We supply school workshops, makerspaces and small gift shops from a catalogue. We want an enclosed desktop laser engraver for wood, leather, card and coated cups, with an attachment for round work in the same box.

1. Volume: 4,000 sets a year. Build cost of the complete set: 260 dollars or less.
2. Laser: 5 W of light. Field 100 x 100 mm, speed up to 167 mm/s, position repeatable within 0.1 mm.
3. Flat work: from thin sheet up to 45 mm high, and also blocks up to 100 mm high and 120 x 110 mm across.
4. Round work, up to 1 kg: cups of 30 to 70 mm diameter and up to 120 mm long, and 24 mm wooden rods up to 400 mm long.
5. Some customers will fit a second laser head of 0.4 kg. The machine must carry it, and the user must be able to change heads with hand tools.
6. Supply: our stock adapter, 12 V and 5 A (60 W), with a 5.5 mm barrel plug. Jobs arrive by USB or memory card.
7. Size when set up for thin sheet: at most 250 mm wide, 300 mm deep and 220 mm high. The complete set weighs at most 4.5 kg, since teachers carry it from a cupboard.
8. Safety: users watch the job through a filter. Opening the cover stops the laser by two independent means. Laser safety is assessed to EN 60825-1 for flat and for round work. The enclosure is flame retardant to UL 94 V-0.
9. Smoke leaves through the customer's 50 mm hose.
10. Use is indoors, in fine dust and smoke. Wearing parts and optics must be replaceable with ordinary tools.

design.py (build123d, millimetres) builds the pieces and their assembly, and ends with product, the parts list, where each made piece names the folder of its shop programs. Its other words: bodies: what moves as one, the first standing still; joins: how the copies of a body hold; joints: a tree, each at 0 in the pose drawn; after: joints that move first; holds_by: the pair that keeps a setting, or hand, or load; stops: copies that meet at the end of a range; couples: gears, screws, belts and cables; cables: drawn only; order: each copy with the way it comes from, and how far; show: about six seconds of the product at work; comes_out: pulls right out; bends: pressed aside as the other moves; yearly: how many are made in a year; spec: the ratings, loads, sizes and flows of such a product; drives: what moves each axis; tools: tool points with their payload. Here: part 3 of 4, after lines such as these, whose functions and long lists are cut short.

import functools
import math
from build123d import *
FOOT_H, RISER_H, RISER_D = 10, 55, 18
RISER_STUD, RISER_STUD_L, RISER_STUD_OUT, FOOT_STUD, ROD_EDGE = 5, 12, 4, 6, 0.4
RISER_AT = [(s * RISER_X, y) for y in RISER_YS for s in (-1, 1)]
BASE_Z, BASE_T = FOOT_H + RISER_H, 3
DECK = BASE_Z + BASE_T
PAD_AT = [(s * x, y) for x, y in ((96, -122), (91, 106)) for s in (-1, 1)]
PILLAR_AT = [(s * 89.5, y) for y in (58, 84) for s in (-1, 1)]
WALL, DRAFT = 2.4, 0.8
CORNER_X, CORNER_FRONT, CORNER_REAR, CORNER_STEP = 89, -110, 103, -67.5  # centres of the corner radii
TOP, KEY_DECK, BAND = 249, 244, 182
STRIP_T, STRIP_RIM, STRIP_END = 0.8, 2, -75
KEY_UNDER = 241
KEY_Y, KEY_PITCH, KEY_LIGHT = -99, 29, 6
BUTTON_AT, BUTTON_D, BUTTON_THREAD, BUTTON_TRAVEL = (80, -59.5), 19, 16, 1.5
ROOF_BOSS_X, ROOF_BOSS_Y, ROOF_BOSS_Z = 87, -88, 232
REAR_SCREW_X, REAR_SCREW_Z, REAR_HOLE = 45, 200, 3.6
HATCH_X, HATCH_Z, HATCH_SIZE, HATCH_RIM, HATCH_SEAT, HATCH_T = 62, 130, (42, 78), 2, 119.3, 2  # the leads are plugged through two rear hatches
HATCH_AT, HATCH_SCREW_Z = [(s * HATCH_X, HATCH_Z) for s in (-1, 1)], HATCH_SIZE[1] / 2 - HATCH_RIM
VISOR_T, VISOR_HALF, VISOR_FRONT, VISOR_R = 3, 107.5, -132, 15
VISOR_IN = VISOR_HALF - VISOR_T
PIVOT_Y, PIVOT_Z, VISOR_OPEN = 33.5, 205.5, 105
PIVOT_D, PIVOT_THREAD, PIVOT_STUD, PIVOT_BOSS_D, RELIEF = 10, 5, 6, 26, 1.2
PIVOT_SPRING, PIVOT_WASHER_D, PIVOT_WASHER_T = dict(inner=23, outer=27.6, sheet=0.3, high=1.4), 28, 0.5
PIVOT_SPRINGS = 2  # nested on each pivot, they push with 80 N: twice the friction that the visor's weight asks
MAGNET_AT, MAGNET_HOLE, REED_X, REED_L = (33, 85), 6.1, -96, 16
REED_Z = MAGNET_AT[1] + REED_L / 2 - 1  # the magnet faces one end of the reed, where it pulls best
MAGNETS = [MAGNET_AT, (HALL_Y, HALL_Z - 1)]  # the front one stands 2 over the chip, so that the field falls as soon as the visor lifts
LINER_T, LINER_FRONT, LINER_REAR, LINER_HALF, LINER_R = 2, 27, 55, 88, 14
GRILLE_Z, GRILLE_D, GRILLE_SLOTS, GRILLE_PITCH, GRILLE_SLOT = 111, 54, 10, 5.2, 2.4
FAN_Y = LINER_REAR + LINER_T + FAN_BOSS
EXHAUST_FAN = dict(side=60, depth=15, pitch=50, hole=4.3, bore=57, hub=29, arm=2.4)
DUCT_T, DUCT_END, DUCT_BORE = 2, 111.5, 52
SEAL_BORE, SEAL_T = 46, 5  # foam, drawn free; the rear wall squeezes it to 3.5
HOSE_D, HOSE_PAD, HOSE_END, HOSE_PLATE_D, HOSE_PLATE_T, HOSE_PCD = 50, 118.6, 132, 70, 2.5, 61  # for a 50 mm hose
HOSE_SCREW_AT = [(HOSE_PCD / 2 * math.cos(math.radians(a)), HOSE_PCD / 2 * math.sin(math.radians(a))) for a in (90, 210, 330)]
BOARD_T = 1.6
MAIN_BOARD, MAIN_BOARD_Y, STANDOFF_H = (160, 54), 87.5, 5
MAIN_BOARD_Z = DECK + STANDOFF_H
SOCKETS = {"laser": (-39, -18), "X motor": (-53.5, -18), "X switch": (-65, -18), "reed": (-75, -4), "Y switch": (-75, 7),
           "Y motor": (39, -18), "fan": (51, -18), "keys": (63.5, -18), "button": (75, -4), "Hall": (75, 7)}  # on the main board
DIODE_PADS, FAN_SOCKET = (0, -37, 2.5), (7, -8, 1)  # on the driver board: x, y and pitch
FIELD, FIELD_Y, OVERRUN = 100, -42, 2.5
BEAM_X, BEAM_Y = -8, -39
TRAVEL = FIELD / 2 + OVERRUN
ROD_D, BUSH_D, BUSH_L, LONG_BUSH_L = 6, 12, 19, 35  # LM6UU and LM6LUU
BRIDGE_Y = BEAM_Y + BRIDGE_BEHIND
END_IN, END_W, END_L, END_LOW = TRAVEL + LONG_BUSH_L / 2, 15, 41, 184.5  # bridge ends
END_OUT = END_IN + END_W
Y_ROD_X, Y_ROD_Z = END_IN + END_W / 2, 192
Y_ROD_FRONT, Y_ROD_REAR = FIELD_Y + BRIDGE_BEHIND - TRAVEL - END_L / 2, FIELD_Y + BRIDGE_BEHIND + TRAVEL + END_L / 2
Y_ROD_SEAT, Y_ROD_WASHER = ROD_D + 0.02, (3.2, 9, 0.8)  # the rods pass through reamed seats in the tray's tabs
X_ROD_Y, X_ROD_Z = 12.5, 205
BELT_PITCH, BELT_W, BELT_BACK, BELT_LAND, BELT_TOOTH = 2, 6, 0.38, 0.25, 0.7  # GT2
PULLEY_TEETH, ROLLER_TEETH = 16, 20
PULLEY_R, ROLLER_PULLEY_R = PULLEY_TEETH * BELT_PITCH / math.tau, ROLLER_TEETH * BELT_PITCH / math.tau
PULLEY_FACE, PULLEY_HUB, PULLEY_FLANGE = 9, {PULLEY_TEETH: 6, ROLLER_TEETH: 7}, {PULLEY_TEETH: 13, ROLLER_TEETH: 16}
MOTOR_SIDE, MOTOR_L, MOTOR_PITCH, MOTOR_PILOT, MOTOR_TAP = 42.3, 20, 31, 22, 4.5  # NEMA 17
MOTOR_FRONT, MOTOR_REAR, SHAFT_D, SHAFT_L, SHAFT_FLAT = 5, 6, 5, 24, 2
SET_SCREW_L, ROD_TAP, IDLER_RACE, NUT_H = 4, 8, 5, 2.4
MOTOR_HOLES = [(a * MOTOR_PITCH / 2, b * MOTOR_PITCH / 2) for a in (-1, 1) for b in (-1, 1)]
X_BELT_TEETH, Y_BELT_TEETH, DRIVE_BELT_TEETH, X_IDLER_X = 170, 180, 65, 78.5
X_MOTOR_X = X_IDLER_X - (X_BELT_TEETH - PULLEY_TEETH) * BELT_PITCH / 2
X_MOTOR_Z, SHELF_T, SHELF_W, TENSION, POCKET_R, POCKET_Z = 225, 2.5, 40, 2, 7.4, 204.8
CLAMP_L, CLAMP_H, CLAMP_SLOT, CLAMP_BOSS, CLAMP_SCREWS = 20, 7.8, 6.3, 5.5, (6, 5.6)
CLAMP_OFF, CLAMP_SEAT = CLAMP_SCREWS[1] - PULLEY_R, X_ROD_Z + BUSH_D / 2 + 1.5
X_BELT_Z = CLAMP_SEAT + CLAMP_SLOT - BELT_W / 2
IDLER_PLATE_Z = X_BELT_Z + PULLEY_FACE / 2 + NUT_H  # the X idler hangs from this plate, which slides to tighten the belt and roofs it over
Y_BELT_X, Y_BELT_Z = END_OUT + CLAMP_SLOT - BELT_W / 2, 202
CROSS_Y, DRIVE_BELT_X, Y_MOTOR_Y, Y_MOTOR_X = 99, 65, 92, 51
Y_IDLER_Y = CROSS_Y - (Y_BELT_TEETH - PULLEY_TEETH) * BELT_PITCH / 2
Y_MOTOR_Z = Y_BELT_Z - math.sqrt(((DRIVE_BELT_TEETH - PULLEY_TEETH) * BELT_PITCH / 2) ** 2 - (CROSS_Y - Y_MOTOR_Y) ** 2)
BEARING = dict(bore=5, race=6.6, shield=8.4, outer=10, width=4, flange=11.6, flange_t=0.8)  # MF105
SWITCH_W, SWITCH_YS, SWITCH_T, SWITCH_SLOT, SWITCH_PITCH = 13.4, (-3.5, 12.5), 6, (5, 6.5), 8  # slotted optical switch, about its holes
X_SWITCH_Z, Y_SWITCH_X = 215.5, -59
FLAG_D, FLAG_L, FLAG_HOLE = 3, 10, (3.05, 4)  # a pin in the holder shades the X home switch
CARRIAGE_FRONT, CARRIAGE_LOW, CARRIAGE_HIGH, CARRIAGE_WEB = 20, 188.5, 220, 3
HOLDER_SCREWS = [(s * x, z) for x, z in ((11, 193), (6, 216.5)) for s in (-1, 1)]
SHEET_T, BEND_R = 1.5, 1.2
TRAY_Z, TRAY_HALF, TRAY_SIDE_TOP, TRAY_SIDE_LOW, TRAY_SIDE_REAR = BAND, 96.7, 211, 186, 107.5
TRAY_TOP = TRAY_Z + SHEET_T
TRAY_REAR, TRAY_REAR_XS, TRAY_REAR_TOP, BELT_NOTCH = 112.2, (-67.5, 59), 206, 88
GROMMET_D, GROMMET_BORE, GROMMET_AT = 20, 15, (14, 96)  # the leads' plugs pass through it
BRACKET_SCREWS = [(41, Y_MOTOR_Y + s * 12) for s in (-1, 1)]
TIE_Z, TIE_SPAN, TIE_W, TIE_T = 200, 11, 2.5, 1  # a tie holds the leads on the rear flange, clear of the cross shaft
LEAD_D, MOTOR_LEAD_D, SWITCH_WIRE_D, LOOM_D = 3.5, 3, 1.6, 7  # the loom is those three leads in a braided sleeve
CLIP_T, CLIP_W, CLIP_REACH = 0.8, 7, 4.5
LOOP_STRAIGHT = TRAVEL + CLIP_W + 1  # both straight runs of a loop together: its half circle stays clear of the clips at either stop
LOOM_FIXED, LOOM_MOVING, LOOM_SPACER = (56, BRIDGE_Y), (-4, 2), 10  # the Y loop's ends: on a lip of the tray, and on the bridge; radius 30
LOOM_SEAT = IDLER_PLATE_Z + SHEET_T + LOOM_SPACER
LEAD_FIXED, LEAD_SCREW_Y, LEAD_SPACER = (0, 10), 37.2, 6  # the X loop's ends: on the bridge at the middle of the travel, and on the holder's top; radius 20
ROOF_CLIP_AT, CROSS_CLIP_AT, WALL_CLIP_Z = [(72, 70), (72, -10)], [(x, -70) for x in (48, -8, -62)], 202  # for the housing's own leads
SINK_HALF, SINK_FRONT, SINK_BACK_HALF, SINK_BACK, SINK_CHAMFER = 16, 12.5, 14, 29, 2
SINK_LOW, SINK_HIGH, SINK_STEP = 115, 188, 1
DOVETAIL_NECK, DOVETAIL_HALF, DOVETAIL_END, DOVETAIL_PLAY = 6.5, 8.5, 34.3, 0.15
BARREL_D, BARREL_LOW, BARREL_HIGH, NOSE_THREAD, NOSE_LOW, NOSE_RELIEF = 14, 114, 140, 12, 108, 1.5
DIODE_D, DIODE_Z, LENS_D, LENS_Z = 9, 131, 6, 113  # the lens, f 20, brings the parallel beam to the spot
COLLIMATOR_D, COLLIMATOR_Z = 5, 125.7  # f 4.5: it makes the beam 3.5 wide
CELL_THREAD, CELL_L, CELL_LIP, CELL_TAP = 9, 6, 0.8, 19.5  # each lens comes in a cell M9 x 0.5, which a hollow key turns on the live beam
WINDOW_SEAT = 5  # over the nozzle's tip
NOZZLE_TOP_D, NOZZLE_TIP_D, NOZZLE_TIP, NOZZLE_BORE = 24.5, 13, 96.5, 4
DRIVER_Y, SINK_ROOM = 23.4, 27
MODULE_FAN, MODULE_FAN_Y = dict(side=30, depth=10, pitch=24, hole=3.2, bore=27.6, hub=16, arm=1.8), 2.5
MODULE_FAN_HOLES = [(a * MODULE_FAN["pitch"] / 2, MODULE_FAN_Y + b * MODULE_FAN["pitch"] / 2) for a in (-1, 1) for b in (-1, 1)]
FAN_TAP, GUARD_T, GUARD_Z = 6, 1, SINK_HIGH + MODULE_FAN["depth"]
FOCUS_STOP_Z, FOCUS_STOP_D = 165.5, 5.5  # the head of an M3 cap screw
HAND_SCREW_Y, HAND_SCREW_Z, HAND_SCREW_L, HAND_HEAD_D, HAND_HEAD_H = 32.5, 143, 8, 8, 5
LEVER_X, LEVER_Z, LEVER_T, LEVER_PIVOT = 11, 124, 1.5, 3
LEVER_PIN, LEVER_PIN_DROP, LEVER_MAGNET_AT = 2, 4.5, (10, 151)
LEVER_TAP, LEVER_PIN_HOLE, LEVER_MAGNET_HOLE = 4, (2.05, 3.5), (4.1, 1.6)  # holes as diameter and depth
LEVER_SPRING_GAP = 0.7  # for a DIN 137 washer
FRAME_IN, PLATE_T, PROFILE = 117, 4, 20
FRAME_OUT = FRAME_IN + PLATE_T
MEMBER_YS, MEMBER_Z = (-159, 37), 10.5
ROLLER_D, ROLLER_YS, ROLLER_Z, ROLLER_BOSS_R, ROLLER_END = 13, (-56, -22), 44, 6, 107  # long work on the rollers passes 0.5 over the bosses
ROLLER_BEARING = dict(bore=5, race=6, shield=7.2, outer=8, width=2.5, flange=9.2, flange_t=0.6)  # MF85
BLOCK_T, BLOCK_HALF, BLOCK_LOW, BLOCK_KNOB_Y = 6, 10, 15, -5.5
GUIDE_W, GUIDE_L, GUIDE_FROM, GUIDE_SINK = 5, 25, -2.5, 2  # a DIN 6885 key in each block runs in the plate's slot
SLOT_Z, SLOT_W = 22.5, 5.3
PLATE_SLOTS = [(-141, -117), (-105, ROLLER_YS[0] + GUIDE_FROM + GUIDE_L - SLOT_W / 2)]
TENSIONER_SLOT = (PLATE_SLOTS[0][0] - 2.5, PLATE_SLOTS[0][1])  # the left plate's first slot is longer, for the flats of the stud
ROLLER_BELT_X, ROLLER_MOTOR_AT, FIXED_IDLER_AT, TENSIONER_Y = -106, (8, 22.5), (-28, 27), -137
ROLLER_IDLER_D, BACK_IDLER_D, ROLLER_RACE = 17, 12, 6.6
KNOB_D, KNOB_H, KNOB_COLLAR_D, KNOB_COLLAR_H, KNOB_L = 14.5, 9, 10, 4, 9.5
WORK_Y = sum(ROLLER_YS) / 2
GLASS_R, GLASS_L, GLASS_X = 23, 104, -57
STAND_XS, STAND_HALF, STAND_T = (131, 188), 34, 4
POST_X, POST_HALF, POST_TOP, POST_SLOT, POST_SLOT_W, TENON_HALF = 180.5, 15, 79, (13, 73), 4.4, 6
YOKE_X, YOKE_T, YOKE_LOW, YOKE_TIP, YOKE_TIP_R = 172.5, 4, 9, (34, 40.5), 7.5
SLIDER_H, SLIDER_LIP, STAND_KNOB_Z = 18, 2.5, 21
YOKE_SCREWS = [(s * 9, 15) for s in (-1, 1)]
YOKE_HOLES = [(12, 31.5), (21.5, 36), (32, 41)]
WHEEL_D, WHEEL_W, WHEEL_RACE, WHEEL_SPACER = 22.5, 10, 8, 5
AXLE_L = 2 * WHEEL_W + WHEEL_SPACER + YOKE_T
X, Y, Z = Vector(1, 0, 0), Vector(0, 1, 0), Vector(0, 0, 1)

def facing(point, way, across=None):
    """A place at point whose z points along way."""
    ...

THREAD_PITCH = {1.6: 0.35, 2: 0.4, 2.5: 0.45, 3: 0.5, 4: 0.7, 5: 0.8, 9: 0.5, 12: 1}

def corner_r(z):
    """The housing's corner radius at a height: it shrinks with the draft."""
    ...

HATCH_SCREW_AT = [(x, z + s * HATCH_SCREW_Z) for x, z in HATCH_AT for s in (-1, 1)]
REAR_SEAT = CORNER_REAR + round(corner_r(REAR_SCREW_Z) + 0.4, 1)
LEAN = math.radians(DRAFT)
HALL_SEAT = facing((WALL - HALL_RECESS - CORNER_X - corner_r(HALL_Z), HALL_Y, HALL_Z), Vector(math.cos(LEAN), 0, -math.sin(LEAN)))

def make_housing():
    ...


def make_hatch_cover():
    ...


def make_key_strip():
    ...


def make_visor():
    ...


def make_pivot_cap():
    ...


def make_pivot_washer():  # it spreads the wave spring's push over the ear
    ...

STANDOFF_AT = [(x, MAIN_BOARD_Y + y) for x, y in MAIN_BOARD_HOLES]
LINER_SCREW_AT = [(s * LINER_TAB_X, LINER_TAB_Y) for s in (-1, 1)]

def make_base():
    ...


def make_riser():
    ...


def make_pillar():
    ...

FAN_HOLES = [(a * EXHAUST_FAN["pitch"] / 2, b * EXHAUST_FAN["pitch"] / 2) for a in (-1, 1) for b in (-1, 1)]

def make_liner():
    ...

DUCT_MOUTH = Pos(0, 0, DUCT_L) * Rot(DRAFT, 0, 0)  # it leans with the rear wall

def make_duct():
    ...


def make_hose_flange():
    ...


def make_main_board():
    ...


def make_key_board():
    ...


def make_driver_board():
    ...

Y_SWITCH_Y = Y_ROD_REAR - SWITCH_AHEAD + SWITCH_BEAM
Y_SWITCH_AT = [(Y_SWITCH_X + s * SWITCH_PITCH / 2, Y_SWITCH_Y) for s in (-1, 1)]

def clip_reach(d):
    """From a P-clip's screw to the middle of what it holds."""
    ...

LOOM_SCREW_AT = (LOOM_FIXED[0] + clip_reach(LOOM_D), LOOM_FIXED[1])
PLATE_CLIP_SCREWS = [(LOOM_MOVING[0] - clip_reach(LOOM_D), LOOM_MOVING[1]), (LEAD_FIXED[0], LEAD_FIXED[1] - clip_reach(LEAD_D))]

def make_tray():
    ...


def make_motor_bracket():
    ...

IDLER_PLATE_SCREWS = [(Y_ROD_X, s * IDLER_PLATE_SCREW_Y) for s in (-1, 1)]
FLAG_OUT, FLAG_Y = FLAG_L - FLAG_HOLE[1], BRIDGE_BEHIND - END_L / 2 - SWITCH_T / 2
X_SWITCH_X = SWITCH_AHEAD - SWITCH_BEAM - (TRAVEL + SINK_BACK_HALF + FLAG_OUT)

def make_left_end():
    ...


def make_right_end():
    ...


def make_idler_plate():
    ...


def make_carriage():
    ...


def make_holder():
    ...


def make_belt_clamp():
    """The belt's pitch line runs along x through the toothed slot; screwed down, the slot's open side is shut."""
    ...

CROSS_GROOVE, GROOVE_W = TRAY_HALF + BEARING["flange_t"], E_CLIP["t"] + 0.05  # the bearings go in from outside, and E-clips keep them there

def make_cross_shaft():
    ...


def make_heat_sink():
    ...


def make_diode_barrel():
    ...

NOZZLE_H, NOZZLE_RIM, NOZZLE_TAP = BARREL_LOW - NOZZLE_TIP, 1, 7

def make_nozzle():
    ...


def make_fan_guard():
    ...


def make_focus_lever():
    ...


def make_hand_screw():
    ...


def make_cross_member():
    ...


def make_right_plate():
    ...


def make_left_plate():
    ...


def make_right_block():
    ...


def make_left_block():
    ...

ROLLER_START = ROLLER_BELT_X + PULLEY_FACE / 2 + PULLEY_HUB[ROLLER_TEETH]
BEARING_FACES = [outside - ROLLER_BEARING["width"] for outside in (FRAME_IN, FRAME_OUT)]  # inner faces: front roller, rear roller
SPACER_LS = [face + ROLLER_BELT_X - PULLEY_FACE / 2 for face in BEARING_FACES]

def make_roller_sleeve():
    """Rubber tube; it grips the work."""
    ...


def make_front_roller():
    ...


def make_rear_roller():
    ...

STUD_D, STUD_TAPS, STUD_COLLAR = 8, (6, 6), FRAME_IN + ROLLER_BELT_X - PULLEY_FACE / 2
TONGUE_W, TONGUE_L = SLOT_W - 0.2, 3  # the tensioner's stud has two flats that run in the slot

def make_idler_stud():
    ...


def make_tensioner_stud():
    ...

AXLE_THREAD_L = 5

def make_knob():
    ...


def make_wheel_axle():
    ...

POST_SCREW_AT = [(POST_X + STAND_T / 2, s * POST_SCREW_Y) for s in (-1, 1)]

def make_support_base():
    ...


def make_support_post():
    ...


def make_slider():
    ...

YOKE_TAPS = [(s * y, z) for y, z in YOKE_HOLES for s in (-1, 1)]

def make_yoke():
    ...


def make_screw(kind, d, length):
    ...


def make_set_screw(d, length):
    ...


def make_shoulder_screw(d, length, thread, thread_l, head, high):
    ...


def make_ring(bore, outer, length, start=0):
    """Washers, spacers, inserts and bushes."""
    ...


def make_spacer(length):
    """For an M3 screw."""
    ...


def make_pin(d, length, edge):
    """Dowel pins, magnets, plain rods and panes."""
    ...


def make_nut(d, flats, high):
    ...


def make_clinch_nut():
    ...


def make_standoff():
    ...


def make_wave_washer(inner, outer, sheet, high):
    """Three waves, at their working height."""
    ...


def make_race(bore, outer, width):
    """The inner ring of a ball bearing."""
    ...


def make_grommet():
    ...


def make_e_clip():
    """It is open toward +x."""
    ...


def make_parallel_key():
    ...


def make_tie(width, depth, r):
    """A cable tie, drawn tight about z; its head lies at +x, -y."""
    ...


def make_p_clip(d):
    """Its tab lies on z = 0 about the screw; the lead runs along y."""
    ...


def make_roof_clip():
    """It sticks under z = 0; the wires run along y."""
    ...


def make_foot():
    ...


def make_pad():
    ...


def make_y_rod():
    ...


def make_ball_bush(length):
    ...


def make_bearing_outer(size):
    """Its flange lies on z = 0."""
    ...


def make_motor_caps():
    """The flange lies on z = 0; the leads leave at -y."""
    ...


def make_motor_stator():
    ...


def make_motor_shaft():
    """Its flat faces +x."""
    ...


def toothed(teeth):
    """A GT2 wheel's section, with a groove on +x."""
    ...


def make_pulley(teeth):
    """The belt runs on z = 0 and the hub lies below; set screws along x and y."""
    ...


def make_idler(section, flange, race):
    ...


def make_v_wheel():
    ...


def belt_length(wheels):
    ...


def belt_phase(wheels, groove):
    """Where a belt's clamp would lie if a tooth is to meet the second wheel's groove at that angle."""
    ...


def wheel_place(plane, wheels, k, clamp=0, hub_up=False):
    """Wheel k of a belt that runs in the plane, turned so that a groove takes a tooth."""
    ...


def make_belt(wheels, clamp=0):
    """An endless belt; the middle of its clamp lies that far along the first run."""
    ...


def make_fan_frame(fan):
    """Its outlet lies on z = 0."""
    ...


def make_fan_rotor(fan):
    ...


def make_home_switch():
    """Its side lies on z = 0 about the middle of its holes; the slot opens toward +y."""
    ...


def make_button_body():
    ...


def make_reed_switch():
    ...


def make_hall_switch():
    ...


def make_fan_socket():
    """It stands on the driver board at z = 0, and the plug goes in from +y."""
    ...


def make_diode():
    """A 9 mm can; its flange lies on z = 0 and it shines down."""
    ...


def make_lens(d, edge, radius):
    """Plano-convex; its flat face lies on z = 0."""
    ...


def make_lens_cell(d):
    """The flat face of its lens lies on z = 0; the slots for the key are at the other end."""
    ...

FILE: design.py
def make_glass():
    """The work: a beer glass that stands on z = 0. Its foot and its belly roll on the rollers."""
    r = GLASS_R
    with BuildPart() as glass:
        with BuildSketch(Plane.XZ) as section:
            with BuildLine():
                Polyline((0, 0), (r - 1.5, 0), (r, 1.5), (r, 5))
                Spline((r, 5), (16.5, 13), (14, 25), (18.5, 44), (r, 70), tangents=((-0.5, 1), (0, 1)))
                Line((r, 70), (r, 80))
                TangentArc((r, 80), (r - 1.5, GLASS_L), tangent=(0, 1))
                Line((r - 1.5, GLASS_L), (r - 3, GLASS_L))
                Spline((r - 3, GLASS_L), (r - 1.6, 75), (16.8, 44), (12, 25), (0, 13), tangents=((0.1, -1), (-1, 0)))
                Line((0, 13), (0, 0))
            make_face()
        revolve(section.sketch, Axis.Z)
    return glass.part


# ---------------------------------------------------------------- places

SIDES = (-1, 1)
BRIDGE, CARRIAGE, MODULE, SUPPORT = Pos(0, BRIDGE_Y), Pos(BEAM_X, BRIDGE_Y), Pos(BEAM_X, BEAM_Y), Pos(0, WORK_Y)
X_WHEELS = [(X_MOTOR_X, BRIDGE_Y, PULLEY_R), (X_IDLER_X, BRIDGE_Y, PULLEY_R)]
Y_WHEELS = [(Y_IDLER_Y, Y_BELT_Z, PULLEY_R), (CROSS_Y, Y_BELT_Z, PULLEY_R)]
DRIVE_WHEELS = [(Y_MOTOR_Y, Y_MOTOR_Z, PULLEY_R), (CROSS_Y, Y_BELT_Z, PULLEY_R)]
ROLLER_WHEELS = [(TENSIONER_Y, SLOT_Z, ROLLER_PULLEY_R), (*ROLLER_MOTOR_AT, ROLLER_PULLEY_R), (ROLLER_YS[1], ROLLER_Z, ROLLER_PULLEY_R),
                 (*FIXED_IDLER_AT, -BACK_IDLER_D / 2 - BELT_BACK), (ROLLER_YS[0], ROLLER_Z, ROLLER_PULLEY_R)]
X_CLAMP, Y_CLAMP = BEAM_X - X_MOTOR_X, BRIDGE_Y - Y_IDLER_Y
X_PLANE, Y_PLANES = Plane.XY.offset(X_BELT_Z), [Plane.YZ.offset(s * Y_BELT_X) for s in SIDES]
DRIVE_PLANE, ROLLER_PLANE = Plane.YZ.offset(DRIVE_BELT_X), Plane.YZ.offset(ROLLER_BELT_X)
MOTORS = [facing((X_MOTOR_X, BRIDGE_Y, X_MOTOR_Z), -Z, -Y), facing((Y_MOTOR_X, Y_MOTOR_Y, Y_MOTOR_Z), X), facing((-FRAME_OUT, *ROLLER_MOTOR_AT), X, Z)]  # X, Y, roller
Y_PULLEYS = [wheel_place(plane, Y_WHEELS, 1, Y_CLAMP, hub_up=s < 0) for s, plane in zip(SIDES, Y_PLANES)]
CROSS_FLAT = Y_PULLEYS[1].x_axis.direction
DRIVE_PHASE = belt_phase(DRIVE_WHEELS, math.atan2(CROSS_FLAT.Z, CROSS_FLAT.Y))
PULLEYS = [wheel_place(X_PLANE, X_WHEELS, 0, X_CLAMP), wheel_place(DRIVE_PLANE, DRIVE_WHEELS, 0, DRIVE_PHASE, hub_up=True),
           facing((DRIVE_BELT_X, CROSS_Y, Y_BELT_Z), X, CROSS_FLAT), *Y_PULLEYS]  # X motor, Y motor, three on the cross shaft
ROLLER_PULLEYS = [wheel_place(ROLLER_PLANE, ROLLER_WHEELS, k, hub_up=True) for k in (1, 4, 2)]  # motor, front roller, rear roller
MOTOR_SHAFTS = [facing(motor.position, motor.z_axis.direction, pulley.x_axis.direction) for motor, pulley in zip(MOTORS, (*PULLEYS[:2], ROLLER_PULLEYS[0]))]
IDLERS = [wheel_place(X_PLANE, X_WHEELS, 1, X_CLAMP), *[wheel_place(plane, Y_WHEELS, 0, Y_CLAMP) for plane in Y_PLANES]]  # X, left, right
ROLLER_IDLERS = [wheel_place(ROLLER_PLANE, ROLLER_WHEELS, k) for k in (0, 3)]  # tensioner, fixed
CLAMPS = [Pos(BEAM_X, BRIDGE_Y - PULLEY_R, CLAMP_SEAT), *[facing((s * END_OUT, BRIDGE_Y, Y_BELT_Z - PULLEY_R), X * s, Y * s) for s in SIDES]]
SWITCHES = [facing((X_SWITCH_X, BRIDGE_Y - END_L / 2, X_SWITCH_Z), -Y, -Z), facing((Y_SWITCH_X, Y_SWITCH_Y, TRAY_TOP), Z, -X)]

BEARINGS = [facing((s * CROSS_GROOVE, CROSS_Y, Y_BELT_Z), X * -s) for s in SIDES]
ROLLER_BEARINGS = [facing((s * face, y, ROLLER_Z), X * s) for face, y in zip(BEARING_FACES, ROLLER_YS) for s in SIDES]
IDLER_STUDS = [Pos(X_IDLER_X, BRIDGE_Y, IDLER_PLATE_Z + SHEET_T), *[facing((s * TRAY_HALF, Y_IDLER_Y, Y_BELT_Z), X * s) for s in SIDES]]  # a screw and two nuts make each
ROD_ENDS = [facing((s * Y_ROD_X, y + way * SHEET_T, Y_ROD_Z), Y * way) for y, way in ((Y_ROD_FRONT, -1), (Y_ROD_REAR, 1)) for s in SIDES]
LENSES = [MODULE * facing((0, 0, z), -Z) for z in (COLLIMATOR_Z, LENS_Z)]
PIVOTS = [facing((s * VISOR_IN, PIVOT_Y, PIVOT_Z), X * s) for s in SIDES]
EXHAUST = facing((0, FAN_Y + EXHAUST_FAN["depth"], GRILLE_Z), -Y)
COOLER = MODULE * Pos(0, MODULE_FAN_Y, SINK_HIGH)
LEVER = MODULE * facing((LEVER_X, -SINK_FRONT, LEVER_Z), -Y)
HAND_SCREW = MODULE * facing((DOVETAIL_HALF + HAND_SCREW_L, HAND_SCREW_Y, HAND_SCREW_Z), X)
BUTTON = Pos(*BUTTON_AT, TOP)
CLAMP_SCREW_AT = [at * Pos(s * CLAMP_SCREWS[0], CLAMP_SCREWS[1], CLAMP_BOSS) for at in CLAMPS for s in SIDES]
IDLER_PLATE_TOP = BRIDGE * Pos(0, 0, IDLER_PLATE_Z + SHEET_T)
LOOM_CLIPS = [Pos(*LOOM_SCREW_AT, LOOM_SEAT) * Rot(0, 0, 180), IDLER_PLATE_TOP * Pos(*PLATE_CLIP_SCREWS[0], LOOM_SPACER)]  # tray, bridge
LEAD_CLIPS = [MODULE * Pos(0, LEAD_SCREW_Y, CARRIAGE_HIGH + LEAD_SPACER) * Rot(0, 0, -90), IDLER_PLATE_TOP * Pos(*PLATE_CLIP_SCREWS[1]) * Rot(0, 0, 90)]  # carriage, bridge
WIRE_CLIPS = [facing((ROOF_CLIP_AT[0][0], CORNER_REAR + corner_r(WALL_CLIP_Z) - WALL, WALL_CLIP_Z), Vector(0, math.cos(LEAN), math.sin(LEAN))),
              *[Pos(x, y, TOP - WALL) for x, y in ROOF_CLIP_AT], *[Pos(x, y, TOP - WALL) * Rot(0, 0, -90) for x, y in CROSS_CLIP_AT]]
TIE_Y, MOTOR_TIE_Z = TRAY_REAR - SHEET_T - LEAD_D / 2, X_MOTOR_Z + MOTOR_L / 2
GLASS_Z = ROLLER_Z + math.sqrt((GLASS_R + ROLLER_D / 2) ** 2 - (WORK_Y - ROLLER_YS[0]) ** 2)
AXLES = [facing((YOKE_X + YOKE_T - AXLE_L, WORK_Y + s * YOKE_HOLES[1][0], YOKE_HOLES[1][1]), -X) for s in SIDES]
V_WHEELS = [axle * Pos(0, 0, -(k + 0.5) * WHEEL_W) for axle in AXLES for k in range(2)]
KNOBS = [*[facing((s * FRAME_OUT, ROLLER_YS[0] + BLOCK_KNOB_Y, SLOT_Z), X * s) for s in SIDES], facing((-FRAME_OUT, TENSIONER_Y, SLOT_Z), -X), facing((POST_X + STAND_T, WORK_Y, STAND_KNOB_Z), X)]


def set_screw_places(pulley, teeth, on_flat):
    hub = Z * -(PULLEY_FACE + PULLEY_HUB[teeth]) / 2
    return [pulley * facing(hub + way * (r + SET_SCREW_L), way) for way, r in ((X, SHAFT_FLAT if on_flat else SHAFT_D / 2), (Y, SHAFT_D / 2))]


SET_SCREWS = [*[at for k, pulley in enumerate(PULLEYS) for at in set_screw_places(pulley, PULLEY_TEETH, k != 3)],
              *[at for k, pulley in enumerate(ROLLER_PULLEYS) for at in set_screw_places(pulley, ROLLER_TEETH, k < 1)]]

if __name__ == "__main__":
    m3x5, m3x6, m3x7, m3x8, m3x10, m3x14, m3x16 = (make_screw("ISO7380", 3, length) for length in (5, 6, 7, 8, 10, 14, 16))
    riser, foot, pad, pillar, standoff, grommet, clinch_nut = make_riser(), make_foot(), make_pad(), make_pillar(), make_standoff(), make_grommet(), make_clinch_nut()
    cap, pivot_spring, clamp, knob, axle, member = make_pivot_cap(), make_wave_washer(**PIVOT_SPRING), make_belt_clamp(), make_knob(), make_wheel_axle(), make_cross_member()
    caps, stator, shaft, set_screw = make_motor_caps(), make_motor_stator(), make_motor_shaft(), make_set_screw(3, SET_SCREW_L)
    pulley, roller_pulley, y_belt = make_pulley(PULLEY_TEETH), make_pulley(ROLLER_TEETH), make_belt(Y_WHEELS, Y_CLAMP)
    idler, idler_race = make_idler(toothed(PULLEY_TEETH), PULLEY_FLANGE[PULLEY_TEETH], IDLER_RACE), make_ring(3.05, IDLER_RACE, PULLEY_FACE, -PULLEY_FACE / 2)
    roller_race = make_race(SHAFT_D, ROLLER_RACE, PULLEY_FACE)
    outer_ring, roller_outer_ring = (make_bearing_outer(size) for size in (BEARING, ROLLER_BEARING))
    inner_ring, roller_inner_ring = (make_race(size["bore"], size["race"], size["width"]) for size in (BEARING, ROLLER_BEARING))
    y_rod, x_rod, bush, long_bush = make_y_rod(), make_pin(ROD_D, 2 * END_OUT, 0.3), make_ball_bush(BUSH_L), make_ball_bush(LONG_BUSH_L)
    home_switch, v_wheel, cover, sleeve, nut = make_home_switch(), make_v_wheel(), make_hatch_cover(), make_roller_sleeve(), make_nut(3, 5.5, NUT_H)
    assembly = Compound(children=[
        Location() * make_housing(),  # Housing-1
        Pos(0, 0, KEY_DECK - STRIP_T) * make_key_strip(),  # Key strip-1
        Pos(0, KEY_Y, KEY_UNDER) * Rot(180, 0, 0) * make_key_board(),  # Key board-1
        BUTTON * make_button_body(),  # Power switch-1
        BUTTON * Pos(0, 0, -1.5) * make_pin(BUTTON_THREAD - 2, 2.5, 0.2),  # Power button-1
        BUTTON * Pos(0, 0, -WALL - 3) * make_nut(BUTTON_THREAD, 18, 3),  # Power switch nut-1
        Location() * make_visor(),  # Visor-1
        *[facing((-VISOR_HALF, *at), X) * make_pin(6, 3, 0.15) for at in MAGNETS],  # Visor magnet
        HALL_SEAT * make_hall_switch(),  # Visor Hall switch-1
        *[at * make_ring(PIVOT_THREAD, PIVOT_THREAD + 1, PIVOT_STUD, -PIVOT_STUD) for at in PIVOTS],  # Pivot insert
        *[at * Pos(0, 0, VISOR_T) * make_pivot_washer() for at in PIVOTS],  # Pivot washer
        *[at * Pos(0, 0, VISOR_T + PIVOT_WASHER_T + k * PIVOT_SPRING["sheet"]) * pivot_spring for k in range(PIVOT_SPRINGS) for at in PIVOTS],  # Pivot wave washer
        *[at * cap for at in PIVOTS],  # Pivot cap
        *[at * make_roof_clip() for at in WIRE_CLIPS],  # Roof clip
        *[facing((x, HATCH_SEAT, z), Y) * cover for x, z in HATCH_AT],  # Hatch cover
        *[facing((x, HATCH_SEAT, z), Y) * make_ring(3, 4, 4, -4) for x, z in HATCH_SCREW_AT],  # Hatch insert
        *[facing((x, HATCH_SEAT + HATCH_T, z), Y) * m3x6 for x, z in HATCH_SCREW_AT],  # Hatch screw
        Pos(0, 0, BASE_Z) * make_base(),  # Base-1
        *[Pos(x, y, BASE_Z) * pad for x, y in PAD_AT],  # Pad
        *[Pos(x, y, FOOT_H) * riser for x, y in RISER_AT],  # Riser
        *[Pos(x, y, BASE_Z + RISER_STUD_OUT) * make_set_screw(RISER_STUD, RISER_STUD_L) for x, y in RISER_AT],  # Riser stud
        *[Pos(x, y) * foot for x, y in RISER_AT],  # Foot
        Location() * make_liner(),  # Liner-1
        *[Pos(x, y, DECK + LINER_T) * m3x5 for x, y in LINER_SCREW_AT],  # Liner screw
        facing((REED_X, LINER_FRONT + LINER_T, REED_Z), Y) * make_reed_switch(),  # Visor reed switch-1
        EXHAUST * make_fan_frame(EXHAUST_FAN),  # Exhaust fan frame-1
        EXHAUST * make_fan_rotor(EXHAUST_FAN),  # Exhaust fan rotor-1
        facing(EXHAUST.position, Y) * make_duct(),  # Duct-1
        facing(EXHAUST.position, Y) * DUCT_MOUTH * make_ring(SEAL_BORE, DUCT_BORE + 2 * DUCT_T, SEAL_T),  # Duct seal-1
        *[facing(EXHAUST.position + (x, DUCT_T, z), Y) * make_screw("TAPPING", 3.5, 25) for x, z in FAN_HOLES],  # Exhaust fan screw
        facing((0, HOSE_PAD, GRILLE_Z), Y) * make_hose_flange(),  # Hose flange-1
        *[facing((x, HOSE_PAD, GRILLE_Z + z), Y) * make_ring(3, 4, 4, -4) for x, z in HOSE_SCREW_AT],  # Flange insert
        *[facing((x, HOSE_PAD + HOSE_PLATE_T, GRILLE_Z + z), Y) * m3x7 for x, z in HOSE_SCREW_AT],  # Flange screw
        *[Pos(x, y, DECK) * standoff for x, y in STANDOFF_AT],  # Standoff
        Pos(0, MAIN_BOARD_Y, MAIN_BOARD_Z) * make_main_board(),  # Main board-1
        *[Pos(x, y, MAIN_BOARD_Z + BOARD_T) * m3x5 for x, y in STANDOFF_AT],  # Board screw
        Location() * make_tray(),  # Tray-1
        *[Pos(x, y, DECK) * pillar for x, y in PILLAR_AT],  # Pillar
        *[Pos(x, y, TRAY_TOP) * m3x8 for x, y in PILLAR_AT],  # Pillar screw
        *[facing((x, y, BASE_Z), -Z) * make_screw("ISO10642", 3, 10) for x, y in PILLAR_AT],  # Base screw
        *[facing((s * ROOF_BOSS_X, ROOF_BOSS_Y, ROOF_BOSS_Z - SHEET_T), -Z) * make_screw("TAPPING", 2.9, 9.5) for s in SIDES],  # Roof screw
        *[facing((s * REAR_SCREW_X, TRAY_REAR - SHEET_T, REAR_SCREW_Z), -Y) * clinch_nut for s in SIDES],  # Clinch nut
        *[facing((s * REAR_SCREW_X, REAR_SEAT, REAR_SCREW_Z), Y) * m3x8 for s in SIDES],  # Rear screw
        Pos(*GROMMET_AT, TRAY_Z) * grommet,  # Grommet-1
        Pos(GROMMET_AT[0], TIE_Y + SHEET_T / 2, TIE_Z) * make_tie(TIE_SPAN - TIE_T, LEAD_D + SHEET_T, 0.8),  # Cable tie-1
        Pos(X_MOTOR_X, BRIDGE_Y - SWITCH_WIRE_D / 2, MOTOR_TIE_Z) * make_tie(MOTOR_SIDE, MOTOR_SIDE + SWITCH_WIRE_D, 4.5),  # Motor tie-1
        Location() * make_motor_bracket(),  # Motor bracket-1
        *[facing((x, y, TRAY_Z - SHEET_T), -Z) * clinch_nut for x, y in BRACKET_SCREWS],  # Clinch nut
        *[Pos(x, y, TRAY_TOP) * m3x5 for x, y in BRACKET_SCREWS],  # Bracket screw
        *[at * caps for at in MOTORS],  # Motor caps
        *[at * stator for at in MOTORS],  # Motor stator
        *[at * shaft for at in MOTOR_SHAFTS],  # Motor shaft
        *[MOTORS[0] * Pos(x, y, SHELF_T) * m3x6 for x, y in MOTOR_HOLES],  # X motor screw
        *[MOTORS[1] * Pos(x, y, SHEET_T) * m3x5 for x, y in MOTOR_HOLES],  # Y motor screw
        *[MOTORS[2] * Pos(x, y, PLATE_T) * m3x8 for x, y in MOTOR_HOLES],  # Roller motor screw
        *[at * pulley for at in PULLEYS],  # Pulley
        *[at * roller_pulley for at in ROLLER_PULLEYS],  # Roller pulley
        *[at * set_screw for at in SET_SCREWS],  # Pulley set screw
        facing((0, CROSS_Y, Y_BELT_Z), X, CROSS_FLAT) * make_cross_shaft(),  # Cross shaft-1
        *[at * outer_ring for at in BEARINGS],  # Bearing outer ring
        *[at * inner_ring for at in BEARINGS],  # Bearing inner ring
        *[facing(at.position, -at.z_axis.direction, -Z) * make_e_clip() for at in BEARINGS],  # Shaft clip
        DRIVE_PLANE.location * make_belt(DRIVE_WHEELS, DRIVE_PHASE),  # Drive belt-1
        *[plane.location * y_belt for plane in Y_PLANES],  # Y belt
        X_PLANE.location * make_belt(X_WHEELS, X_CLAMP),  # X belt-1
        *[at * idler for at in IDLERS],  # Idler
        *[at * idler_race for at in IDLERS],  # Idler race
        *[at * m3x16 for at in IDLER_STUDS],  # Idler screw
        *[at * Pos(0, 0, -SHEET_T - NUT_H - k * (PULLEY_FACE + NUT_H)) * nut for k in range(2) for at in IDLER_STUDS],  # Idler nut
        BRIDGE * Pos(0, 0, IDLER_PLATE_Z) * make_idler_plate(),  # Idler plate-1
        *[IDLER_PLATE_TOP * Pos(x, y) * m3x8 for x, y in IDLER_PLATE_SCREWS],  # Idler plate screw
        *[at * make_p_clip(LEAD_D) for at in LEAD_CLIPS],  # Lead clip
        *[at * make_p_clip(LOOM_D) for at in LOOM_CLIPS],  # Loom clip
        LEAD_CLIPS[0] * Pos(0, 0, -LEAD_SPACER) * make_spacer(LEAD_SPACER),  # Spacer-1
        LOOM_CLIPS[1] * Pos(0, 0, -LOOM_SPACER) * make_spacer(LOOM_SPACER),  # Loom spacer-1
        LEAD_CLIPS[0] * Pos(0, 0, 2 * CLIP_T) * m3x16,  # Clip screw-1
        LOOM_CLIPS[1] * Pos(0, 0, 2 * CLIP_T) * m3x14,  # Loom screw-1
        *[at * Pos(0, 0, 2 * CLIP_T) * m3x5 for at in (LEAD_CLIPS[1], LOOM_CLIPS[0])],  # Short clip screw
        *[at * clamp for at in CLAMPS],  # Belt clamp
        *[at * m3x10 for at in CLAMP_SCREW_AT],  # Clamp screw
        *[at * home_switch for at in SWITCHES],  # Home switch
        *[SWITCHES[0] * Pos(s * SWITCH_PITCH / 2, 0, SWITCH_T) * m3x10 for s in SIDES],  # X switch screw
        *[Pos(x, y, TRAY_TOP + SWITCH_T) * m3x8 for x, y in Y_SWITCH_AT],  # Y switch screw
        *[facing(at.position, Y) * y_rod for at in ROD_ENDS[:2]],  # Y rod
        *[at * make_ring(*Y_ROD_WASHER) for at in ROD_ENDS],  # Y rod washer
        *[at * Pos(0, 0, Y_ROD_WASHER[2]) * m3x8 for at in ROD_ENDS],  # Y rod screw
        BRIDGE * make_left_end(),  # Left end-1
        BRIDGE * make_right_end(),  # Right end-1
        *[BRIDGE * facing((s * Y_ROD_X, way * (END_L / 2 - 0.5), Y_ROD_Z), Y * -way) * bush for s in SIDES for way in SIDES],  # Ball bush
        *[BRIDGE * facing((-END_OUT, s * X_ROD_Y, X_ROD_Z), X) * x_rod for s in SIDES],  # X rod
        *[BRIDGE * facing((s * Y_ROD_X, way * (X_ROD_Y + ROD_D / 2 + SET_SCREW_L), X_ROD_Z), Y * way) * set_screw for s in SIDES for way in SIDES],  # Rod set screw
        CARRIAGE * make_carriage(),  # Carriage-1
        *[CARRIAGE * facing((-LONG_BUSH_L / 2, s * X_ROD_Y, X_ROD_Z), X) * long_bush for s in SIDES],  # Long ball bush
        MODULE * make_holder(),  # Holder-1
        *[CARRIAGE * facing((x, CARRIAGE_WEB - CARRIAGE_FRONT, z), Y) * m3x8 for x, z in HOLDER_SCREWS],  # Holder screw
        MODULE * facing((FLAG_HOLE[1] - SINK_BACK_HALF, FLAG_Y, X_SWITCH_Z), -X) * make_pin(FLAG_D, FLAG_L, 0.3),  # Home pin-1
        HAND_SCREW * make_hand_screw(),  # Hand screw-1
        MODULE * make_heat_sink(),  # Heat sink-1
        MODULE * facing((0, DOVETAIL_END, FOCUS_STOP_Z), Y) * make_screw("ISO4762", 3, 6),  # Focus stop screw-1
        MODULE * make_diode_barrel(),  # Diode barrel-1
        MODULE * Pos(0, 0, DIODE_Z) * make_diode(),  # Laser diode-1
        LENSES[0] * make_lens(COLLIMATOR_D, 1.2, 2.9),  # Collimator-1
        LENSES[0] * make_lens_cell(COLLIMATOR_D),  # Collimator cell-1
        LENSES[1] * make_lens(LENS_D, 1.5, 10.5),  # Lens-1
        LENSES[1] * make_lens_cell(LENS_D),  # Lens cell-1
        MODULE * Pos(0, 0, NOZZLE_TIP + WINDOW_SEAT) * make_pin(LENS_D, 1, 0.1),  # Window-1
        MODULE * Pos(0, 0, NOZZLE_TIP) * make_nozzle(),  # Nozzle-1
        MODULE * facing((0, DRIVER_Y + BOARD_T, SINK_HIGH), -Y) * make_driver_board(),  # Driver board-1
        MODULE * facing((FAN_SOCKET[0], DRIVER_Y, SINK_HIGH + FAN_SOCKET[1]), -Y) * make_fan_socket(),  # Fan socket-1
        COOLER * make_fan_frame(MODULE_FAN),  # Module fan frame-1
        COOLER * make_fan_rotor(MODULE_FAN),  # Module fan rotor-1
        MODULE * Pos(0, 0, GUARD_Z) * make_fan_guard(),  # Fan guard-1
        *[MODULE * Pos(x, y, GUARD_Z + GUARD_T) * make_screw("ISO7045", 2.5, 16) for x, y in MODULE_FAN_HOLES],  # Module fan screw
        LEVER * make_focus_lever(),  # Focus lever-1
        LEVER * Pos(0, 0, LEVER_T) * make_ring(3.2, 7, 0.5),  # Lever wave washer-1
        LEVER * make_shoulder_screw(LEVER_PIVOT, LEVER_T + LEVER_SPRING_GAP, 2, 3, 6, 1),  # Lever screw-1
        LEVER * Pos(0, -LEVER_PIN_DROP, -LEVER_PIN_HOLE[1]) * make_pin(LEVER_PIN, 5, 0.2),  # Lever pin-1
        MODULE * facing((LEVER_MAGNET_AT[0], LEVER_MAGNET_HOLE[1] - SINK_FRONT, LEVER_MAGNET_AT[1]), -Y) * make_pin(4, 1.5, 0.1),  # Lever magnet-1
        Pos(-FRAME_IN, 0) * make_left_plate(),  # Left plate-1
        Pos(FRAME_IN, 0) * make_right_plate(),  # Right plate-1
        *[facing((0, y, MEMBER_Z), X) * member for y in MEMBER_YS],  # Cross member
        *[facing((s * FRAME_OUT, y, MEMBER_Z), X * s) * make_screw("ISO10642", 5, 14) for s in SIDES for y in MEMBER_YS],  # Member screw
        Pos(-FRAME_IN, ROLLER_YS[0]) * make_left_block(),  # Left block-1
        Pos(FRAME_IN, ROLLER_YS[0]) * make_right_block(),  # Right block-1
        *[facing((s * (FRAME_IN - GUIDE_SINK), ROLLER_YS[0] + GUIDE_FROM + GUIDE_L / 2, SLOT_Z), X * s) * make_parallel_key() for s in SIDES],  # Block key
        *[at * knob for at in KNOBS],  # Knob
        facing((0, ROLLER_YS[0], ROLLER_Z), X) * make_front_roller(),  # Front roller-1
        facing((0, ROLLER_YS[1], ROLLER_Z), X) * make_rear_roller(),  # Rear roller-1
        *[facing((ROLLER_START, y, ROLLER_Z), X) * sleeve for y in ROLLER_YS],  # Roller sleeve
        *[at * roller_outer_ring for at in ROLLER_BEARINGS],  # Roller bearing outer ring
        *[at * roller_inner_ring for at in ROLLER_BEARINGS],  # Roller bearing inner ring
        facing((-BEARING_FACES[0], ROLLER_YS[0], ROLLER_Z), X) * make_ring(SHAFT_D + 0.1, ROLLER_BEARING["race"], SPACER_LS[0]),  # Shaft spacer-1
        facing((-BEARING_FACES[1], ROLLER_YS[1], ROLLER_Z), X) * make_ring(SHAFT_D + 0.1, ROLLER_BEARING["race"], SPACER_LS[1]),  # Long shaft spacer-1
        facing((-FRAME_IN, TENSIONER_Y, SLOT_Z), X) * make_tensioner_stud(),  # Tensioner stud-1
        facing((-FRAME_IN, *FIXED_IDLER_AT), X) * make_idler_stud(),  # Idler stud-1
        facing((-FRAME_OUT, *FIXED_IDLER_AT), -X) * make_screw("ISO7380", 4, 8),  # Stud screw-1
        ROLLER_IDLERS[0] * make_idler(toothed(ROLLER_TEETH), ROLLER_IDLER_D, ROLLER_RACE),  # Tensioner-1
        ROLLER_IDLERS[0] * Pos(0, 0, -PULLEY_FACE / 2) * roller_race,  # Tensioner race-1
        ROLLER_IDLERS[1] * make_idler(Circle(BACK_IDLER_D / 2), ROLLER_IDLER_D, ROLLER_RACE),  # Back idler-1
        ROLLER_IDLERS[1] * Pos(0, 0, -PULLEY_FACE / 2) * roller_race,  # Back idler race-1
        *[at * Pos(0, 0, PULLEY_FACE / 2) * m3x5 for at in ROLLER_IDLERS],  # Roller idler screw

        ROLLER_PLANE.location * make_belt(ROLLER_WHEELS),  # Roller belt-1
        facing((GLASS_X, WORK_Y, GLASS_Z), X) * make_glass(),  # Glass-1
        SUPPORT * make_support_base(),  # Support base-1
        SUPPORT * make_support_post(),  # Support post-1
        *[SUPPORT * facing((x, y, 0), -Z) * make_screw("ISO10642", 2, 10) for x, y in POST_SCREW_AT],  # Post screw
        SUPPORT * make_slider(),  # Slider-1
        SUPPORT * make_yoke(),  # Yoke-1
        *[SUPPORT * facing((YOKE_X, y, z), -X) * m3x8 for y, z in YOKE_SCREWS],  # Yoke screw
        *[at * axle for at in AXLES],  # Wheel axle
        *[at * Pos(0, 0, YOKE_T - AXLE_L) * make_ring(4.2, WHEEL_RACE, WHEEL_SPACER) for at in AXLES],  # Wheel spacer
        *[at * v_wheel for at in V_WHEELS],  # Support wheel
        *[at * Pos(0, 0, -WHEEL_W / 2) * make_race(4.05, WHEEL_RACE, WHEEL_W) for at in V_WHEELS],  # Support wheel race
    ])


# ---------------------------------------------------------------- the product


def each(name, first, last=None):
    """Copies first to last of a piece; with one number, that many from the start."""
    return [f"{name}-{k}" for k in (range(first, last + 1) if last else range(1, first + 1))]


def made(folder, material, finish, **more):
    return {"folder": folder, "material": material, "finish": finish, **more}


def bought(name, material, finish, grams, **more):
    return {"bought": name, "material": material, "finish": finish, "grams": grams, **more}


def screw(name, finish="blackened steel"):
    return {"bought": name, "finish": finish}


def locked(name):
    return screw(f"{name} thread lock")


def belt(wheels):
    length = BELT_PITCH * round(belt_length(wheels) / BELT_PITCH)
    return bought(f"timing belt GT2, 2 mm pitch, 6 wide, endless, {length} long", "rubber", "black rubber", round(0.0075 * length, 1), flexible=True)


def thread(male, d, start, end, pitch=None):
    return {"male": male, "d": d, "pitch": pitch or THREAD_PITCH[d], "from": list(start), "to": list(end)}


def pulley_threads(teeth):
    hub = Z * -(PULLEY_FACE + PULLEY_HUB[teeth]) / 2
    return [thread(False, 3, hub + way * (SHAFT_D / 2), hub + way * (PULLEY_FLANGE[teeth] / 2)) for way in (X, Y)]


def hinge(name, on, place, **more):
    return {"name": name, "type": "hinge", "on": on, "moves": name, "at": list(place.position), "axis": list(place.z_axis.direction), **more}


def knob_joint(name, on, k, turns=8, **more):
    return {**hinge(name, on, KNOBS[k], **more), "type": "screw", "pitch": THREAD_PITCH[4], "range": [0, turns * 360], "comes_out": True}


def put(copies, way=None, travel=20, **more):
    return {"put": [copies] if isinstance(copies, str) else copies, **({"from": list(way), "travel": travel} if way else {}), **more}


def wound(copies):  # endless belts are looped over their wheels
    return put(copies, in_place="wound")


def set_screws(*numbers):
    return [put(f"Pulley set screw-{k}", SET_SCREWS[k - 1].z_axis.direction, 5) for k in numbers]


def both_sides(name, travel, first=1, inward=False):
    return [put(f"{name}-{first + k}", X * (-s if inward else s), travel) for k, s in enumerate(SIDES)]


def cable(d, *points, finish="black rubber"):
    """Points as (body, place, direction)."""
    return {"d": d, "finish": finish, "through": [[body, [round(v, 2) for v in at], [round(v, 3) for v in Vector(way).normalized()]] for body, at, way in points]}


def pair(d, apart, *points):
    """A red and a black wire side by side; apart: from the one to the other, or that for each point."""
    gaps = apart if isinstance(apart, list) else [apart] * len(points)
    return [cable(d, *[(body, Vector(at) + gap * (s / 2), way) for (body, at, way), gap in zip(points, gaps)], finish=finish) for s, finish in ((1, "red plastic"), (-1, "black plastic"))]


def socket(name):
    x, y = SOCKETS[name]
    return "frame", (x, MAIN_BOARD_Y + y, MAIN_BOARD_Z + BOARD_T), Z


def driver_pads(pads):
    return "laser", (BEAM_X + pads[0], BEAM_Y + DRIVER_Y, SINK_HIGH + pads[1]), -Y


def grommet_way(dx, dy, lean=0):
    return "frame", (GROMMET_AT[0] + dx, GROMMET_AT[1] + dy, TRAY_Z), (0, lean, 1)


def in_clip(body, place, d, way, off=(0, 0, 0)):
    return body, (place * Pos(clip_reach(d), 0, d / 2 + CLIP_T)).position + off, way


def in_wire_clips(dx, count):
    """Through the first so many of the housing's clips, and clear of the power switch."""
    points = [("frame", (at * Pos(dx, 0, -2.8)).position, way) for at, way in zip(WIRE_CLIPS[:count], (Z, -Y, -Y, -X, -X, -X))]
    past_switch = [("frame", (BUTTON_AT[0] - 13 + dx, BUTTON_AT[1] + 15, TOP - WALL - 2.8), (-0.2, -1, 0))] if count > 3 else []
    return points[:3] + past_switch + points[3:]


def rolling_loop(start, end):
    """From one clip straight out, round a half circle, and straight back into the other clip."""
    (still, fixed, way), (mover, moving, back) = start, end
    ahead = (moving - fixed).dot(way)
    first, last = fixed + way * (LOOP_STRAIGHT + ahead) / 2, moving + way * (LOOP_STRAIGHT - ahead) / 2
    across = last - first
    return [start, (still, first, way), (mover, first + (across + way * across.length) / 2, across), (mover, last, back), end]


def y_loop(out=0, up=0):
    """From the tray's clip round to the bridge's, that far outward and over the loom's middle."""
    return rolling_loop(in_clip("frame", LOOM_CLIPS[0], LOOM_D, -Y, (out, 0, up)), in_clip("bridge", LOOM_CLIPS[1], LOOM_D, Y, (-out, 0, up)))


def to_bridge(name, dx, out, up):
    """A lead's way from its socket, over the duct and through grommet, tie and loom."""
    x, z = GROMMET_AT[0] + dx, LOOM_SEAT + CLIP_T + LOOM_D / 2 + up
    return [socket(name), ("frame", (SOCKETS[name][0] + 10, 85 + dx, 130), (0.5, 0.3, 1)), ("frame", (dx - 12, 90 + dx, 158 - dx), (1, 0.2, 0.6)), grommet_way(dx, 1.5, 0.7),
            ("frame", (x, TIE_Y, TIE_Z), Z), ("frame", (x + 20, TIE_Y - 5 + 1.5 * out, z - 7), (1, -0.3, 0.6)), ("frame", (LOOM_FIXED[0] + out, 80, z), -Y), *y_loop(out, up)]


def on_bridge(x, y, z, way):
    return "bridge", (x, BRIDGE_Y + y, z), way


def on_module(body, x, y, z, way):
    return body, (BEAM_X + x, BEAM_Y + y, z), way


def x_loop():
    """The laser's lead from the bridge's clip round to the carriage's."""
    return rolling_loop(in_clip("bridge", LEAD_CLIPS[1], LEAD_D, X), in_clip("carriage", LEAD_CLIPS[0], LEAD_D, -X))


def motor_leads(k, body="frame"):
    return body, (MOTORS[k] * Pos(0, -MOTOR_SIDE / 2, MOTOR_REAR / 2 - MOTOR_L)).position, MOTORS[k].y_axis.direction


def switch_lead(k, body="frame"):
    return body, (SWITCHES[k] * Pos(0, SWITCH_YS[0], SWITCH_T / 2)).position, SWITCHES[k].y_axis.direction


def motor(k):
    return [f"Motor caps-{k}", f"Motor stator-{k}", f"Motor shaft-{k}"]


def bearing(k, name="Bearing"):
    return [f"{name} outer ring-{k}", f"{name} inner ring-{k}"]


def roller_bearing(k):
    return bearing(k, "Roller bearing")


def y_idler(k, s):
    """A screw and a nut make a stud in the tray's slot; the idler goes onto it, and a second nut holds it."""
    return [put(f"Idler screw-{k}", X * s), put(f"Idler nut-{k}", X * -s, 16), put([f"Idler-{k}", f"Idler race-{k}"], X * -s, 16), put(f"Idler nut-{k + 3}", X * -s, 10)]


MOTOR = "NEMA stepper motor 17, 42 x 20, D shaft 5, 0.14 N m, 1 A"
MF105, MF85 = "flanged ball bearing MF105ZZ, 5 x 10 x 4", "flanged ball bearing MF85ZZ, 5 x 8 x 2.5"
COLLIMATOR = "aspheric lens 5 mm, f 4.5 mm, NA 0.5, coated glass, in a brass cell M9 x 0.5"
LENS = "singlet lens 6 mm, plano-convex, f 20 mm, coated glass, in a brass cell M9 x 0.5"
CELL_THREADS = [thread(True, CELL_THREAD, (0, 0, CELL_L - CELL_LIP), (0, 0, -CELL_LIP))]
POWER_SWITCH = "short panel push button 16 mm, latching, flush, 3 A"
IDLER = "idler pulley GT2, 16 teeth, 6 mm belt, on ball bearings, bore 3"
TENSIONER = "idler pulley GT2, 20 teeth, 6 mm belt, on ball bearings, bore 5"
BACK_IDLER = "smooth idler pulley 12, 6 mm belt, on ball bearings, bore 5"
V_WHEEL = "acetal wheel 22.5 x 10 on ball bearings, bore 4"
FAN_60, FAN_30 = "axial fan 60 x 60 x 15, 12 V 1.6 W, 28 m3/h", "axial fan 30 x 30 x 10, 12 V 1 W, 7 m3/h, lead with two-pin plug, 1 mm pitch"
BLACK = "#1b1b1d anodised"
BELT_TURN = 360 / (PULLEY_TEETH * BELT_PITCH)  # degrees of a pulley to a millimetre
X_RANGE, Y_RANGE = [-TRAVEL - BEAM_X, TRAVEL - BEAM_X], [FIELD_Y - TRAVEL - BEAM_Y, FIELD_Y + TRAVEL - BEAM_Y]
YOKE_RANGE = [STAND_T - YOKE_LOW, POST_SLOT[1] - STAND_KNOB_Z]
SLOT_PLAY = (SLOT_W - 4) / 2  # of a knob's shank
GAP_RANGE = [PLATE_SLOTS[1][0] - SLOT_PLAY - BLOCK_KNOB_Y - ROLLER_YS[0], 0]
TONGUE_SHORT = math.sqrt(STUD_D**2 - TONGUE_W**2) / 2 - math.sqrt(SLOT_W**2 - TONGUE_W**2) / 2  # its corners meet the slot's end that much before its middle would
TENSION_RANGE = [MEMBER_YS[0] + (PROFILE + ROLLER_IDLER_D - 1) / 2 - TENSIONER_Y, TENSIONER_SLOT[1] - TONGUE_SHORT - TENSIONER_Y]  # at the widest gap the belt is tight at -3

product = {
    "name": "Enclosed desktop laser engraver, 5 W, with risers and rotary roller",
    "yearly": 4000,
    "pieces": {
        "Housing": made("housing", "PC-ABS V0", "white plastic"),
        "Hatch cover": made("hatch_cover", "ABS V0", "white plastic"),
        "Key strip": made("key_strip", "PC V0", "#3a3a3c plastic"),
        "Visor": made("visor", "PC V0", "clear #22b000 plastic"),
        "Pivot cap": made("pivot_cap", "aluminium 6061-T6", "aluminium"),
        "Pivot washer": made("pivot_washer", "stainless steel 304", "stainless steel"),
        "Base": made("base", "aluminium 6061-T6", "aluminium", threads=[thread(False, RISER_STUD, (x, y, 0), (x, y, BASE_T)) for x, y in RISER_AT]),
        "Riser": made("riser", "aluminium 6061-T6", BLACK),
        "Pillar": made("pillar", "aluminium 6061-T6", "aluminium"),
        "Liner": made("liner", "ABS V0", "light grey plastic"),
        "Duct": made("duct", "ABS V0", "black plastic"),
        "Hose flange": made("hose_flange", "ABS V0", "white plastic"),
        "Main board": made("main_board", "FR4", "green"),
        "Key board": made("key_board", "FR4", "green"),
        "Driver board": made("driver_board", "FR4", "green"),
        "Tray": made("tray", "galvanised steel DX51D", "zinc steel"),
        "Motor bracket": made("motor_bracket", "galvanised steel DX51D", "zinc steel"),
        "Idler plate": made("idler_plate", "galvanised steel DX51D", "zinc steel"),
        "Left end": made("left_end", "aluminium 6063-T6", "aluminium"),
        "Right end": made("right_end", "aluminium 6063-T6", "aluminium"),
        "Carriage": made("carriage", "aluminium 6063-T6", "aluminium"),
        "Holder": made("holder", "aluminium 6063-T6", BLACK, threads=[thread(False, 3, (DOVETAIL_HALF + DOVETAIL_PLAY, HAND_SCREW_Y, HAND_SCREW_Z), (SINK_BACK_HALF, HAND_SCREW_Y, HAND_SCREW_Z))]),
        "Belt clamp": made("belt_clamp", "PA6-GF30", "black plastic"),
        "Cross shaft": made("cross_shaft", "stainless steel 303", "stainless steel"),
        "Heat sink": made("heat_sink", "aluminium 6063-T6", BLACK),
        "Diode barrel": made("diode_barrel", "brass C360", "brass",
                             threads=[thread(True, NOSE_THREAD, (0, 0, NOSE_LOW), (0, 0, BARREL_LOW - NOSE_RELIEF)), thread(False, CELL_THREAD, (0, 0, NOSE_LOW), (0, 0, NOSE_LOW + CELL_TAP))]),
        "Nozzle": made("nozzle", "aluminium 6061-T6", BLACK, threads=[thread(False, NOSE_THREAD, (0, 0, NOZZLE_H), (0, 0, NOZZLE_H - NOZZLE_TAP))]),
        "Fan guard": made("fan_guard", "stainless steel 430", "stainless steel"),
        "Focus lever": made("focus_lever", "stainless steel 420", "stainless steel"),
        "Hand screw": made("hand_screw", "brass C360", "nickel", threads=[thread(True, 3, (0, 0, -1), (0, 0, -HAND_SCREW_L))]),
        "Left plate": made("left_plate", "aluminium 6061-T6", BLACK),
        "Right plate": made("right_plate", "aluminium 6061-T6", BLACK),
        "Cross member": made("cross_member", "aluminium 6063-T6", BLACK),
        "Left block": made("left_block", "aluminium 6061-T6", BLACK, threads=[thread(False, 4, (0, BLOCK_KNOB_Y, SLOT_Z), (BLOCK_T, BLOCK_KNOB_Y, SLOT_Z))]),
        "Right block": made("right_block", "aluminium 6061-T6", BLACK, threads=[thread(False, 4, (0, BLOCK_KNOB_Y, SLOT_Z), (-BLOCK_T, BLOCK_KNOB_Y, SLOT_Z))]),
        "Front roller": made("front_roller", "aluminium 6061-T6", BLACK),
        "Rear roller": made("rear_roller", "aluminium 6061-T6", BLACK),
        "Roller sleeve": made("roller_sleeve", "rubber EPDM", "black rubber"),
        "Tensioner stud": made("tensioner_stud", "free-cutting steel 11SMnPb30", "blackened steel", threads=[thread(False, 4, (0, 0, -TONGUE_L), (0, 0, STUD_TAPS[0]))]),
        "Idler stud": made("idler_stud", "free-cutting steel 11SMnPb30", "blackened steel", threads=[thread(False, 4, (0, 0, 0), (0, 0, STUD_TAPS[0]))]),
        "Knob": made("knob", "free-cutting steel 11SMnPb30", "blackened steel", threads=[thread(True, 4, (0, 0, -2), (0, 0, -KNOB_L))]),
        "Support base": made("support_base", "aluminium 6061-T6", BLACK),
        "Support post": made("support_post", "aluminium 6061-T6", BLACK),
        "Slider": made("slider", "aluminium 6063-T6", BLACK, threads=[thread(False, 4, (YOKE_X + YOKE_T, 0, STAND_KNOB_Z), (POST_X, 0, STAND_KNOB_Z))]),
        "Yoke": made("yoke", "aluminium 6061-T6", BLACK, threads=[thread(False, 4, (YOKE_X, y, z), (YOKE_X + YOKE_T, y, z)) for y, z in YOKE_TAPS]),
        "Wheel axle": made("wheel_axle", "free-cutting steel 11SMnPb30", "blackened steel", threads=[thread(True, 4, (0, 0, AXLE_THREAD_L - AXLE_L), (0, 0, -AXLE_L))]),
